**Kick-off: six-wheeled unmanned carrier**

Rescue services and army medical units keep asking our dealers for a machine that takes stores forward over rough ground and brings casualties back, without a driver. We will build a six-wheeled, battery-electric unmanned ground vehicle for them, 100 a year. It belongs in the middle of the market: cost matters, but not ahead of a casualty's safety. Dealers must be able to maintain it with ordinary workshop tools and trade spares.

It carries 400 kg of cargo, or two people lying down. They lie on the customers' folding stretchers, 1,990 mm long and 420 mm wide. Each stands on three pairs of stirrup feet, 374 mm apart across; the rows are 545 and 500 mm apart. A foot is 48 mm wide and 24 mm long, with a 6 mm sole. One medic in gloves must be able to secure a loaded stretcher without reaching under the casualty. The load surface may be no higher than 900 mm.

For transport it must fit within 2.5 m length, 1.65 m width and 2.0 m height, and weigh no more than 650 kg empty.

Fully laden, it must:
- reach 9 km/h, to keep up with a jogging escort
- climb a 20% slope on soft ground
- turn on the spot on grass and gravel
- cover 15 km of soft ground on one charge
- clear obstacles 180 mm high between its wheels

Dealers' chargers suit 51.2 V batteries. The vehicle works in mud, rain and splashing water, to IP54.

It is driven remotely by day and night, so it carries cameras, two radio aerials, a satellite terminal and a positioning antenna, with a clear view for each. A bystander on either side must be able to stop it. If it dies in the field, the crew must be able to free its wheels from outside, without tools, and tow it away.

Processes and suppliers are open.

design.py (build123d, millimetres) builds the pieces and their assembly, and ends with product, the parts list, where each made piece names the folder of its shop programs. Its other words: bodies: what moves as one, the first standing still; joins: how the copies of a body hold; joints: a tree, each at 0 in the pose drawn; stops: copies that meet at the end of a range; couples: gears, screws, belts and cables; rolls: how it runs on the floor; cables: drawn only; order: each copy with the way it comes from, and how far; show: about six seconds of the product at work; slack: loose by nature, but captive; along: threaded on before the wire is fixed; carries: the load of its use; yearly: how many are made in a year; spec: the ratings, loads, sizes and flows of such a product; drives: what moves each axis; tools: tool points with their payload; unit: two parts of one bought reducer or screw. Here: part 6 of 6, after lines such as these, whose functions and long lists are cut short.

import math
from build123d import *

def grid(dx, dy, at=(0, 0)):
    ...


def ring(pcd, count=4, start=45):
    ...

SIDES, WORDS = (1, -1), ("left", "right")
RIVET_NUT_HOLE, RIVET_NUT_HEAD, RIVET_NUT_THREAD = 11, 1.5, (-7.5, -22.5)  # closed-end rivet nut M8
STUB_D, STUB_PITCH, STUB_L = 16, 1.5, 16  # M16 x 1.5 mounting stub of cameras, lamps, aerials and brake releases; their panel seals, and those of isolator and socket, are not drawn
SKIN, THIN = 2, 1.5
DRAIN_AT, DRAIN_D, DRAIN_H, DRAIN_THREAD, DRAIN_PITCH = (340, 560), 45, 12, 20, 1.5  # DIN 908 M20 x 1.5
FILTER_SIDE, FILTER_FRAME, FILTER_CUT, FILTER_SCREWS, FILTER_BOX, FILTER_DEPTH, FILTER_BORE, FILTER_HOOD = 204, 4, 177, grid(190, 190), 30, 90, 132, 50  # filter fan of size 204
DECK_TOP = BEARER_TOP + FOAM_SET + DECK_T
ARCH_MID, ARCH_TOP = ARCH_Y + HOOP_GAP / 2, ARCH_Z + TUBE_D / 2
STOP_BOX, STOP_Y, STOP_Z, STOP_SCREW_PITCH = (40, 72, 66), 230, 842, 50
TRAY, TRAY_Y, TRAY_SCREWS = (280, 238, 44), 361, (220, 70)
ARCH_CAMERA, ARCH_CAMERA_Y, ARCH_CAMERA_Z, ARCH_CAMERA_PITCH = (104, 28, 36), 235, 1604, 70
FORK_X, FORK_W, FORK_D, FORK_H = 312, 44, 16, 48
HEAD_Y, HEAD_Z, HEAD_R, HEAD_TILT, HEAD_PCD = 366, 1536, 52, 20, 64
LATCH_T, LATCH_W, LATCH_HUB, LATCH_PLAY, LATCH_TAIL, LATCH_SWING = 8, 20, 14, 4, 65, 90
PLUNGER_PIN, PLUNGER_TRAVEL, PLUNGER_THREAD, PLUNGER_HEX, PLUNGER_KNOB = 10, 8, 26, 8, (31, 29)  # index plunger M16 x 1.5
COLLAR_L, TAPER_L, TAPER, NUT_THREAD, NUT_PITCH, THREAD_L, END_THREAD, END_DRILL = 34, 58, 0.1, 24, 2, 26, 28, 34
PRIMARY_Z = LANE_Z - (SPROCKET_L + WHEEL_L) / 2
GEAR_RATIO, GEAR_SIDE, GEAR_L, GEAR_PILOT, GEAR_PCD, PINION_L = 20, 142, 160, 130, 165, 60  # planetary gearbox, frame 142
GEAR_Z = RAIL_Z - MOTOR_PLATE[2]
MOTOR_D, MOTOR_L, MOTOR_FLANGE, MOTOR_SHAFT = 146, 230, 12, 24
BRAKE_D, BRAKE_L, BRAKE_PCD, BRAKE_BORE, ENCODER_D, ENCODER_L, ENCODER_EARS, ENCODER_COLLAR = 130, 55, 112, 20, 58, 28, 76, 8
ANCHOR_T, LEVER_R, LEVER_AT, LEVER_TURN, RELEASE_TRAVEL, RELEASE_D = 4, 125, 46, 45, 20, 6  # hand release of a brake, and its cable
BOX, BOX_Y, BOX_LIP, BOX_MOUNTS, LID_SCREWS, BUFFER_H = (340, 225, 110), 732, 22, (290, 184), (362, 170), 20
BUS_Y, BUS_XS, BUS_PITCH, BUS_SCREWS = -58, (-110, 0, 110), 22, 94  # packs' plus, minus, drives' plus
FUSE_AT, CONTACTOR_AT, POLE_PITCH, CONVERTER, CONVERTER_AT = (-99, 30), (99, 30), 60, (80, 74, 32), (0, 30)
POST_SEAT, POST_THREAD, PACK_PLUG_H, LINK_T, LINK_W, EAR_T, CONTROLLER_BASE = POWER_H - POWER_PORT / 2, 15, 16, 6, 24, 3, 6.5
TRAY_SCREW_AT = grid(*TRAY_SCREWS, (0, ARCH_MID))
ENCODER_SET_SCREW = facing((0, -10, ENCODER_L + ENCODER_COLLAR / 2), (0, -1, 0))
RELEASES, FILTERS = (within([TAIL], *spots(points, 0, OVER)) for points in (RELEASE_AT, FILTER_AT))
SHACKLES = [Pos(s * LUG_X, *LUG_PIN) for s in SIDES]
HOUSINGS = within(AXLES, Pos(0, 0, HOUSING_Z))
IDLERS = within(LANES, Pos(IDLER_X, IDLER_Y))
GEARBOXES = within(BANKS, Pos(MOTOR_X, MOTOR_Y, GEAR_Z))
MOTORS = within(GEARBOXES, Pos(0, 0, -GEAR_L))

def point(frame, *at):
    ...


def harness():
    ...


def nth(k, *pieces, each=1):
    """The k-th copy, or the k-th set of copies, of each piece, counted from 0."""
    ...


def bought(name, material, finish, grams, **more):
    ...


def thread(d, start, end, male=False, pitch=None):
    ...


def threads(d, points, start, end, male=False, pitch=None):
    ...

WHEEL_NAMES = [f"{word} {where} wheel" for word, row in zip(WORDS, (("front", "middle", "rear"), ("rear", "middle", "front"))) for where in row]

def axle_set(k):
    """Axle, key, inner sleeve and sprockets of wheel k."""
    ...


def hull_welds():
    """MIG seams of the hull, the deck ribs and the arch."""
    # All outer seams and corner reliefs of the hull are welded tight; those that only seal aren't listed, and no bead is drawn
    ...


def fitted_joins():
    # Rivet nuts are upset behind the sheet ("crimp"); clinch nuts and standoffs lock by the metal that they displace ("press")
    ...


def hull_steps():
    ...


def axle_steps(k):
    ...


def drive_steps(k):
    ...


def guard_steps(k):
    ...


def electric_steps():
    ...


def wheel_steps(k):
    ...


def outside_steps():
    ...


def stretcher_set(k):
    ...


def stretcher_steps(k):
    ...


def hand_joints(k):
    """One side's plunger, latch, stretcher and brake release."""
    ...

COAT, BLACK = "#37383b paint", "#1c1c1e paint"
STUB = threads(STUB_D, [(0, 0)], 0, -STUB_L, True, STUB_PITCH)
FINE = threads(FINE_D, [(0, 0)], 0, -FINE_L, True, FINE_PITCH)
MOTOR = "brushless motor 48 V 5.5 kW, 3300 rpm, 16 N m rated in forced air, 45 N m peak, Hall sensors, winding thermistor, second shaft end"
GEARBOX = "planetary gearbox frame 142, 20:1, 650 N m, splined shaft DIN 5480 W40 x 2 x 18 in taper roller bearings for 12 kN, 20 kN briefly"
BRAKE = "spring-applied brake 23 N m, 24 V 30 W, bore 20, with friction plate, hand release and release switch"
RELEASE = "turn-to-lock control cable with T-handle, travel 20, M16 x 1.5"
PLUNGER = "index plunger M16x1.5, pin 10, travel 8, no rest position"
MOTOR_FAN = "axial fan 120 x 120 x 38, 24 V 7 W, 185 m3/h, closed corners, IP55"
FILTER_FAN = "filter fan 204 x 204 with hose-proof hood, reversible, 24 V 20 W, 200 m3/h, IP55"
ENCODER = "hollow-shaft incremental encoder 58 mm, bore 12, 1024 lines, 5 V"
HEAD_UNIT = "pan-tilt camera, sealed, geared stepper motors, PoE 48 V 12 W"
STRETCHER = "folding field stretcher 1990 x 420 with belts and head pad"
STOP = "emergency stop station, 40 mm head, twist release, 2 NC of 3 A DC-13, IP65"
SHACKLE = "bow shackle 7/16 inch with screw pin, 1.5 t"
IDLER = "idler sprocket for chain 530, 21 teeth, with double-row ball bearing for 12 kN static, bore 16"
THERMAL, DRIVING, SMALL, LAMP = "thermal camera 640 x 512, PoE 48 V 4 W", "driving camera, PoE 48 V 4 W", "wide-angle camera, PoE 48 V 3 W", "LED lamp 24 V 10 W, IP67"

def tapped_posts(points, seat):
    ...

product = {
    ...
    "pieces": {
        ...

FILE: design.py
        "Circlip": bought("bore circlip DIN 472 85 x 3, groove 88.5 x 3.15", "spring steel", "blackened steel", 35, flexible=True),
        "Shaft circlip": bought("shaft circlip DIN 471 55 x 2, groove 52 x 2.15", "spring steel", "blackened steel", 11, flexible=True),
        "Shaft seal": bought("rotary shaft seal 55 x 72 x 8, type AS, nbr", "rubber NBR", "black rubber", 32),
        "Housing seal": bought("O-ring 90 x 2.5, NBR", "rubber NBR", "black rubber", 2),
        "End sprocket": bought("sprocket for chain 530, 31 hardened teeth, pierced web, long hub, bore 45, keyway 14", "steel C45", "steel", 1950),
        "Twin sprocket": bought("double sprocket for two chains 530, 31 hardened teeth, pierced webs, bore 45, keyway 14, four dowel holes 8", "steel C45", "steel", 3100),
        "Primary sprocket": bought("sprocket 12B-2, 26 hardened teeth, pierced webs, bore 45, keyway 14, four dowel holes 8", "steel C45", "steel", 3250),
        "Drive sprocket": bought("sprocket 12B-2, 13 hardened teeth, splined bore DIN 5480 N40 x 2 x 18", "steel C45", "steel", 1000),
        "Side chain": bought("sealed X-ring roller chain 530, 46 kN, 124 pitches", "steel", "grey steel", 2700),
        "Primary chain": bought("roller chain 12B-2, duplex, 44 pitches", "steel", "grey steel", 2050),
        "Idler sprocket": bought(IDLER, "steel C45", "steel", 680),
        "Idler inner ring": bought(IDLER, "bearing steel 100Cr6", "bright steel", 58),
        "Gearbox": bought(GEARBOX, "steel", "#55595e paint", 9500, threads=threads(12, ring(GEAR_PCD), 0, -22) + threads(8, ring(GEAR_PCD), -GEAR_L, 22 - GEAR_L)),
        "Gearbox output": bought(GEARBOX, "steel", "bright steel", 4700, threads=threads(12, [(0, 0)], PRIMARY_Z + PINION_L / 2 - 1 - GEAR_Z, PRIMARY_Z + PINION_L / 2 - 1 - GEAR_Z - END_THREAD)),
        "Gearbox input": bought(GEARBOX, "steel", "bright steel", 700),
        "Motor stator": bought(MOTOR, "aluminium", BLACK, 8700, threads=threads(6, ring(BRAKE_PCD, 3, 30), -MOTOR_L, 13 - MOTOR_L)),
        "Motor rotor": bought(MOTOR, "steel", "bright steel", 3900),
        "Brake": bought(BRAKE, "mild steel S235", "zinc steel", 2850, threads=threads(4, grid(ENCODER_EARS, 0), -BRAKE_L, 11 - BRAKE_L)),
        "Brake disc": bought(BRAKE, "steel", "blackened steel", 280),
        "Brake lever": bought(BRAKE, "steel", "zinc steel", 130),
        "Release barrel": bought(RELEASE, "steel", "zinc steel", 45, threads=STUB),
        "Release handle": bought(RELEASE, "steel", "red plastic", 45),
        "Cable adjuster": bought("control cable adjuster M10 x 0.75, for a 6 mm sheath", "steel", "zinc steel", 13, threads=FINE),
        "Motor fan": bought(MOTOR_FAN, "PBT-GF30", "black plastic", 190),
        "Motor fan rotor": bought(MOTOR_FAN, "PBT-GF30", "black plastic", 80),
        "Filter fan": bought(FILTER_FAN, "ABS", "black plastic", 620),
        "Filter fan rotor": bought(FILTER_FAN, "PBT-GF30", "black plastic", 120),
        "Filter mat": bought(FILTER_FAN, "foam", "grey foam", 10),
        "Filter hood": bought(FILTER_FAN, "ASA", "black plastic", 110),
        "Signal coupler": bought("bulkhead coupler for M8 plugs, 4 pins, 4 A, shielded, M10 x 0.75", "brass", "nickel", 18, threads=FINE),
        "Coax coupler": bought("bulkhead coupler for SMA plugs, 50 ohm, M10 x 0.75", "brass", "nickel", 16, threads=FINE),
        "Encoder": bought(ENCODER, "aluminium", "aluminium", 160),

        "Encoder hub": bought(ENCODER, "stainless steel 303", "bright steel", 55, threads=[thread(3, ENCODER_SET_SCREW.position, point(ENCODER_SET_SCREW, 0, 0, -4))]),
        "Motor controller": bought("brushless motor controller 48 V, 300 A peak, input fused at 200 A, CAN, IP67", "aluminium", "aluminium", 1520),
        "Battery pack": bought("LiFePO4 battery pack 51.2 V 70 Ah for 175 A, 280 A for 30 s, with 200 A fuse, BMS protection, thermistor, CAN and touch-proof 200 A plugs", "aluminium", "#27476e paint", 32000),
        "Bus bar": bought("insulated bus bar 500 A, four M8 terminals", "PA6", "black plastic", 270, threads=tapped_posts([(k * BUS_PITCH / 2, 0) for k in (-3, -1, 1, 3)], POST_SEAT - SKIN)),
        "Main fuse": bought("sand-filled bolt-down fuse 400 A 125 V DC, breaks 20 kA, in its ANL holder", "PA6", "black plastic", 290, threads=tapped_posts(grid(0, POLE_PITCH), POST_SEAT - SKIN)),
        "Charge fuse": bought("fuse 50 A 80 V in its covered holder", "PA6", "black plastic", 45),
        "Charge diode": bought("ideal-diode module 80 V 60 A, covered", "aluminium", "aluminium", 50),
        "Contactor": bought("DC contactor 500 A with precharge and interlock loop, coil 24 V 6 W", "PA6", "grey plastic", 600, threads=tapped_posts(grid(0, POLE_PITCH), POST_SEAT - SKIN)),
        "Converter": bought("DC-DC converter 48 V to 24 V 300 W, fused input", "aluminium", "aluminium", 420),
        "Isolator": bought("battery isolator switch 500 A 60 V, booted terminals for 95 mm2, IP67", "PA6", "red plastic", 560, threads=threads(30, [(0, 0)], -SKIN, 12, True, 1.5)),
        "Charge socket": bought("charging socket 2 pins 60 V 60 A with pilot switch and cap, IP67", "PA6", "black plastic", 60, threads=threads(30, [(0, 0)], 0, -26, True, 1.5)),
        "Panel nut": bought("panel nut M30 x 1.5", "brass", "nickel", 20, threads=threads(30, [(0, 0)], 0, 6, pitch=1.5)),
        "Stub nut": bought("lock nut M16 x 1.5", "brass", "nickel", 5, threads=threads(STUB_D, [(0, 0)], 0, 4, pitch=STUB_PITCH)),
        "Cable lug": bought("tubular cable lug 35 mm2, M8", "copper", "tin", 18),
        "Main cable lug": bought("tubular cable lug 95 mm2, M8", "copper", "tin", 50),
        "Computer": bought("fanless computer with inertial unit, 24 V 15 W", "aluminium", BLACK, 280),
        "Ethernet switch": bought("PoE Ethernet switch, 9 ports, 24 V 5 W, with a 48 V booster for its ports", "aluminium", "#55595e paint", 380),
        "Radio router": bought("radio router with satellite positioning receiver, PoE 48 V 10 W", "aluminium", "aluminium", 260),
        "Rubber mount": bought("rubber buffer mount 25 x 20 M8, stud 18 mm and tapped hole", "rubber NR", "black rubber", 30, threads=threads(8, [(0, 0)], 0, -18, True) + threads(8, [(0, 0)], BUFFER_H, BUFFER_H - 10)),
        "Drain grommet": bought("rubber drain grommet for a 40 mm hole, 1.5 mm panel", "rubber EPDM", "black rubber", 5),
        "Tube plug": bought("tube end plug or cap, plug for tube 35 x 35 x 1-2.5", "LDPE", "black plastic", 6.3),
        "Slot grommet": bought("oblong rubber grommet for a slot 120 x 36, 2 mm panel", "rubber EPDM", "black rubber", 7),
        "Leg bush": bought("stepped push-in sealing grommet for holes of 22 and 27 mm, bore 17", "rubber EPDM", "black rubber", 4),
        "Cable bush": bought("slit push-in sealing grommet for a 14 mm hole, cable 3 to 5 mm", "rubber EPDM", "black rubber", 2),
        "Loom clip": bought("self-adhesive flat cable clip 56 mm", "PA6", "black plastic", 5),
        "Cable hanger": bought("cable tie 4.8 x 200 on a self-adhesive base 28 x 28", "PA6", "black plastic", 4),
        "Drain washer": bought("copper sealing washer DIN 7603 A 20 x 26 x 1.5", "copper", "copper", 3),
        "Drain plug": bought("screw plug DIN908 M20x1.5, steel, hexagon socket 10", "mild steel S235", "zinc steel", 42, threads=threads(DRAIN_THREAD, [(0, 0)], 0, -14, True, DRAIN_PITCH)),
        "Rivet nut": bought("closed-end blind rivet nut M8, flat head, sheet 0.5-3, steel", "zinc steel", "zinc steel", 10, threads=threads(8, [(0, 0)], *RIVET_NUT_THREAD)),
        **{piece: bought("spacer sleeve 8.4 x 16 x 10", "steel", "blackened steel", 11) for piece in ("Rail spacer", "Latch post")},
        "Thrust washer": bought("thrust washer 16.4 x 28 x 1.5", "acetal (POM)", "black plastic", 1),
        "Deck spacer": bought("spacer ring 8.4 x 22 x 2.5", "aluminium", "aluminium", 2),
        "Pod spacer": bought("spacer ring 5.3 x 8 x 2", "stainless steel 304", "steel", 0.4),
        "Deck washer": bought("large washer ISO7093 M8, 24 x 2", "steel", "blackened steel", 6),
        "Shackle": bought(SHACKLE, "steel", "#4a4a48 paint", 130),
        "Shackle pin": bought(SHACKLE, "steel", "#4a4a48 paint", 45),
        "Thermal camera": bought(THERMAL, "aluminium", BLACK, 520, threads=STUB),
        "Thermal lens": bought(THERMAL, "glass", "#6b5844 plastic", 30),
        "Driving camera": bought(DRIVING, "aluminium", "#45413c paint", 380, threads=STUB),
        "Driving lens": bought(DRIVING, "glass", "#5a4a3a plastic", 10),
        "Small camera": bought(SMALL, "aluminium", BLACK, 140, threads=STUB),
        "Small lens": bought(SMALL, "glass", "#101418 plastic", 6),
        "Lamp": bought(LAMP, "aluminium", BLACK, 100, threads=STUB),
        "Lamp lens": bought(LAMP, "PC", "#d8dadc plastic", 2),
        "Camera base": bought(HEAD_UNIT, "aluminium", BLACK, 450, threads=threads(4, ring(HEAD_PCD, 3, 90), ARCH_TOP - HEAD_Z, ARCH_TOP - HEAD_Z - 11)),
        "Camera yoke": bought(HEAD_UNIT, "aluminium", BLACK, 220),
        "Camera ball": bought(HEAD_UNIT, "aluminium", BLACK, 380),
        "Camera face": bought(HEAD_UNIT, "glass", "#101418 plastic", 30),
        "Camera ring": bought(HEAD_UNIT, "aluminium", "aluminium", 5),
        "Arch camera": bought("deck camera, PoE 48 V 3 W", "aluminium", "#4a4a4c paint", 160, threads=threads(4, grid(ARCH_CAMERA_PITCH, 0), ARCH_TOP - ARCH_CAMERA_Z, ARCH_TOP - ARCH_CAMERA_Z - 11)),
        "Satellite terminal": bought("flat satellite terminal, PoE 48 V 40 W", "PC", "#55585e plastic", 1300, threads=threads(6, [(x, y - TRAY_Y) for x, y in TRAY_SCREW_AT], 0, 14)),
        "Position antenna": bought("active satellite positioning antenna, 3.3 V", "PC", "#3c3f44 plastic", 50,
                                   threads=[thread(4, (s * (FORK_W / 2 - SKIN), 0, 0), (s * (FORK_W / 2 - SKIN - 9), 0, 0)) for s in SIDES]),
        "Long aerial": bought("glass-fibre rod aerial 450 mm, 50 ohm, N plug", "PC", "#6c6e72 plastic", 210, threads=STUB),
        "Short aerial": bought("glass-fibre rod aerial 350 mm, 50 ohm, N plug", "PC", "#6c6e72 plastic", 160, threads=STUB),
        "Stop box": bought(STOP, "aluminium", COAT, 260, threads=[thread(4, (x, y, 0), (x - math.copysign(10, x), y, 0)) for x, y in grid(STOP_BOX[0], STOP_SCREW_PITCH)]),
        "Stop button": bought(STOP, "PA6", "#8a2a22 plastic", 14),
        "Stretcher pole": bought(STRETCHER, "aluminium", "#8a8a68 paint", 1300),
        "Stretcher grip": bought(STRETCHER, "PP", "#6e6a58 plastic", 30),
        "Stretcher trestle": bought(STRETCHER, "aluminium", "#3f4435 paint", 600),
        "Stretcher canvas": bought(STRETCHER, "fabric", "#5f5742 fabric", 1500),
        "Stretcher belt": bought(STRETCHER, "fabric", "#6f7050 fabric", 120),
        "Stretcher pillow": bought(STRETCHER, "foam", "#4f4a3a fabric", 250),
        "Plunger body": bought(PLUNGER, "steel", "blackened steel", 38, threads=threads(STUB_D, [(0, 0)], -1, -PLUNGER_THREAD, True, STUB_PITCH)),
        "Plunger pin": bought(PLUNGER, "steel", "black plastic", 38),
    },
    "bodies": {
        "hull": ["Floor-1"],
        **{name: axle_set(k) + nth(k, "Tyre", "Rim", "Rim rivets", "Hub cap", "Hub", "Hub key", "Axle nut", "Mud shield", "Shaft circlip", "Outer sleeve", "Roller bearing inner ring", "Flange bearing inner ring", "End washer", "End bolt")
           + nth(k, "Wheel stud", "Wheel nut", each=4) + nth(k // 3, "Cluster dowel", each=4) * (k % 3 == 1) for k, name in enumerate(WHEEL_NAMES)},
        **{f"{word} gearbox output": nth(k, "Gearbox output", "Drive sprocket") + nth(6 + k, "End washer", "End bolt") for k, word in enumerate(WORDS)},
        **{f"{word} rotor": nth(k, "Motor rotor", "Motor key", "Brake key", "Gearbox input", "Brake disc", "Encoder hub", "Encoder set screw") for k, word in enumerate(WORDS)},
        **{f"idler {k + 1}": nth(k, "Idler sprocket") for k in range(4)},
        **{f"{word} shackle": nth(k, "Shackle", "Shackle pin") for k, word in enumerate(WORDS)},
        **{f"{word} {name}": pieces for k, word in enumerate(WORDS) for name, pieces in {
            "latch": nth(k, "Stretcher latch", "Plunger body", "Plunger nut"), "plunger": nth(k, "Plunger pin"), "stretcher": stretcher_set(k), "release": nth(k, "Release handle"), "brake lever": nth(k, "Brake lever")}.items()},
        "camera yoke": ["Camera yoke-1"],
        "camera ball": nth(0, "Camera ball", "Camera face", "Camera ring"),
    },
    # Wheel studs and screws without a lock nut, but for jack screws and terminals, are set with thread locker, which also seals the foot, rail and pod screws; the hub caps snap in
    "joins": hull_welds() + fitted_joins(),
    "joints": [
        *[{"name": name, "type": "hinge", "on": "hull", "moves": name, "at": list(place.position), "axis": [1, 0, 0]} for name, place in [
            *zip(WHEEL_NAMES, HOUSINGS), *zip([f"{word} gearbox output" for word in WORDS], GEARBOXES), *zip([f"{word} rotor" for word in WORDS], MOTORS), *[(f"idler {k + 1}", IDLERS[k]) for k in range(4)]]],
        *[{"name": f"{word} shackle", "type": "hinge", "on": "hull", "moves": f"{word} shackle", "at": list(place.position), "axis": [1, 0, 0], "slack": True} for word, place in zip(WORDS, SHACKLES)],
        {"name": "camera pan", "type": "hinge", "on": "hull", "moves": "camera yoke", "at": [0, HEAD_Y, HEAD_Z], "axis": [0, 0, 1], "range": [-175, 175]},
        {"name": "camera tilt", "type": "hinge", "on": "camera yoke", "moves": "camera ball", "at": [0, HEAD_Y, HEAD_Z], "axis": [1, 0, 0], "range": [-HEAD_TILT, 90 - HEAD_TILT]},
        *hand_joints(0),
        *hand_joints(1),
    ],
    "stops": [{"joint": f"{word} latch", "at": at, "between": nth(k, "Stretcher latch", "Latch stop")} for k, word in enumerate(WORDS) for at in (0, LATCH_SWING)]
    + [{"joint": f"{word} stretcher", "at": 0, "between": [f"Stretcher trestle-{3 * k + 1}", f"Hook block-{2 * k + 1}"]} for k, word in enumerate(WORDS)],
    # No chain is crossed: the idlers run on its back, and so turn the other way. The ratios are those of the teeth, 31:31, 31:21 and 26:13, whatever their rims measure
    "couples": [couple for k, word in enumerate(WORDS) for middle in [WHEEL_NAMES[3 * k + 1]] for couple in [
        *[{"follows": WHEEL_NAMES[3 * k + 2 * n], "drive": middle, "between": [f"End sprocket-{2 * k + n + 1}", f"Twin sprocket-{k + 1}"], "belt": f"Side chain-{2 * k + n + 1}"} for n in (0, 1)],
        *[{"follows": f"idler {2 * k + n + 1}", "drive": middle, "between": [f"Idler sprocket-{2 * k + n + 1}", f"Twin sprocket-{k + 1}"], "belt": f"Side chain-{2 * k + n + 1}", "crossed": True} for n in (0, 1)],
        {"follows": f"{word} gearbox output", "drive": middle, "between": nth(k, "Drive sprocket", "Primary sprocket"), "belt": f"Primary chain-{k + 1}"},
        {"follows": f"{word} rotor", "drive": f"{word} gearbox output", "ratio": GEAR_RATIO, "between": nth(k, "Gearbox input", "Gearbox output"), "unit": True},
        {"follows": f"{word} brake lever", "drive": f"{word} release", "ratio": math.degrees(1 / LEVER_R), "cable": True}]],
    # A side: 16 N m rated at 3300 rpm, and 32 at the controller's current limit, through 20:1 and 26:13 at 92 %: 82 rpm, 10 km/h.
    "drives": [
        *[{"joint": f"{word} middle wheel", "by": nth(k, "Motor stator", "Motor rotor"), "rated": 585, "peak": 1175, "speed": 495, "brake": True} for k, word in enumerate(WORDS)],
        {"joint": "camera pan", "by": ["Camera base-1", "Camera yoke-1"], "rated": 0.4, "peak": 0.8, "speed": 60},
        {"joint": "camera tilt", "by": ["Camera yoke-1", "Camera ball-1"], "rated": 0.4, "peak": 0.8, "speed": 40},
    ],
    "rolls": {"along": [0, -1, 0], "wheels": [[name, f"Tyre-{k + 1}"] for k, name in enumerate(WHEEL_NAMES)]},
    "tools": [{"on": "Main deck-1", "at": [0, 0, DECK_TOP], "payload_kg": 400}],
    "carries": [{"on": ["Front deck-1", "Main deck-1", "Arch deck-1", "Rear deck-1"], "newtons": 4000}],
    # 51.2 V, 310 A lasting and 510 A peak for both drives and the converter: packs' bus bar - link - 400 A fuse - 95 mm2 lead - isolator - 95 mm2 lead - contactor - link - drives' bus bar, and back by the minus bar.
    # Each controller holds its own draw to 150 A lasting and 250 A peak, for 30 s. Each controller and each pack has its own 200 A fuse and its own pair of 35 mm2 leads to the bars. All power leads are fine-stranded and insulated for 125 C.
    # Charging, 40 A: socket - diode - 50 A fuse - isolator - main fuse - packs, and back by the minus bar. The diode keeps the socket dead; its pilot switch opens the contactor's coil while a plug is in.
    # 24 V, 12 A: the converter, fed ahead of the contactor so that links and cooling outlive a stop; a cable each to the board, to computer and Ethernet switch, to both filter fans (1.7 A) and to both motor fans (0.6 A).
    # 48 V PoE, 2.5 A: from the Ethernet switch to seven cameras and the router, and on to the satellite terminal. 5 V and 3.3 V: on the board.
    # Each motor: three 35 mm2 phases, a cable for Hall sensors and thermistor and one for the encoder, to the controller on its side wall. CAN and enable: board - left - right controller. CAN: board - front - rear pack.
    # Each brake (1.25 A, with its release switch), the contactor's coil (0.25 A) and each lamp (0.4 A): a switch on the board and a cable of its own.
    # Stop buttons, four cores each: their first contacts lie in the supply of brakes, coil and enable (2.8 A); their second contacts and the watchdog drop a relay in the same supply. Aerials and positioning antenna: coax to the router.
    # The ties that grip the cables beside each comb and grommet are not drawn
    "cables": harness(),
    # The hull's clinch nuts go in before welding; cavity wax, rivet nuts, plugs and rubber after coating; each chain is closed by a connecting link that is drawn like the rest
    "order": [*hull_steps(), *[step for k in range(6) for step in axle_steps(k)], *drive_steps(0), *drive_steps(1), *guard_steps(0), *guard_steps(1), *electric_steps(),
              *[step for k in range(6) for step in wheel_steps(k)], *outside_steps(), *stretcher_steps(0), *stretcher_steps(1)],
    "show": [
        {"move": {"roll": 2000, "camera pan": 45, "camera tilt": -15}, "seconds": 2},
        {"move": {"left plunger": PLUNGER_TRAVEL}, "seconds": 0.2},
        {"move": {"left latch": LATCH_SWING, "camera pan": 20}, "seconds": 0.5},
        {"move": {"left stretcher": 700, "camera pan": -45, "camera tilt": 30}, "seconds": 1.2},
        {"move": {"left stretcher": 0, "camera pan": 0, "camera tilt": 40}, "seconds": 1.2},
        {"move": {"left latch": 0}, "seconds": 0.5},
        {"move": {"left plunger": 0}, "seconds": 0.2},
        {"move": {"roll": 0, "camera tilt": 0}, "seconds": 2},
    ],
    "spec": {"grams": 513000,
             "volts": 51.2, "ip": 54,
             "flows": [{"of": "air", "bar": 0.001, "in": list(point(FILTERS[0], 0, 0, -FILTER_BOX)), "out": list(point(FILTERS[1], 0, 0, -FILTER_BOX)), "open": {}}]},
}
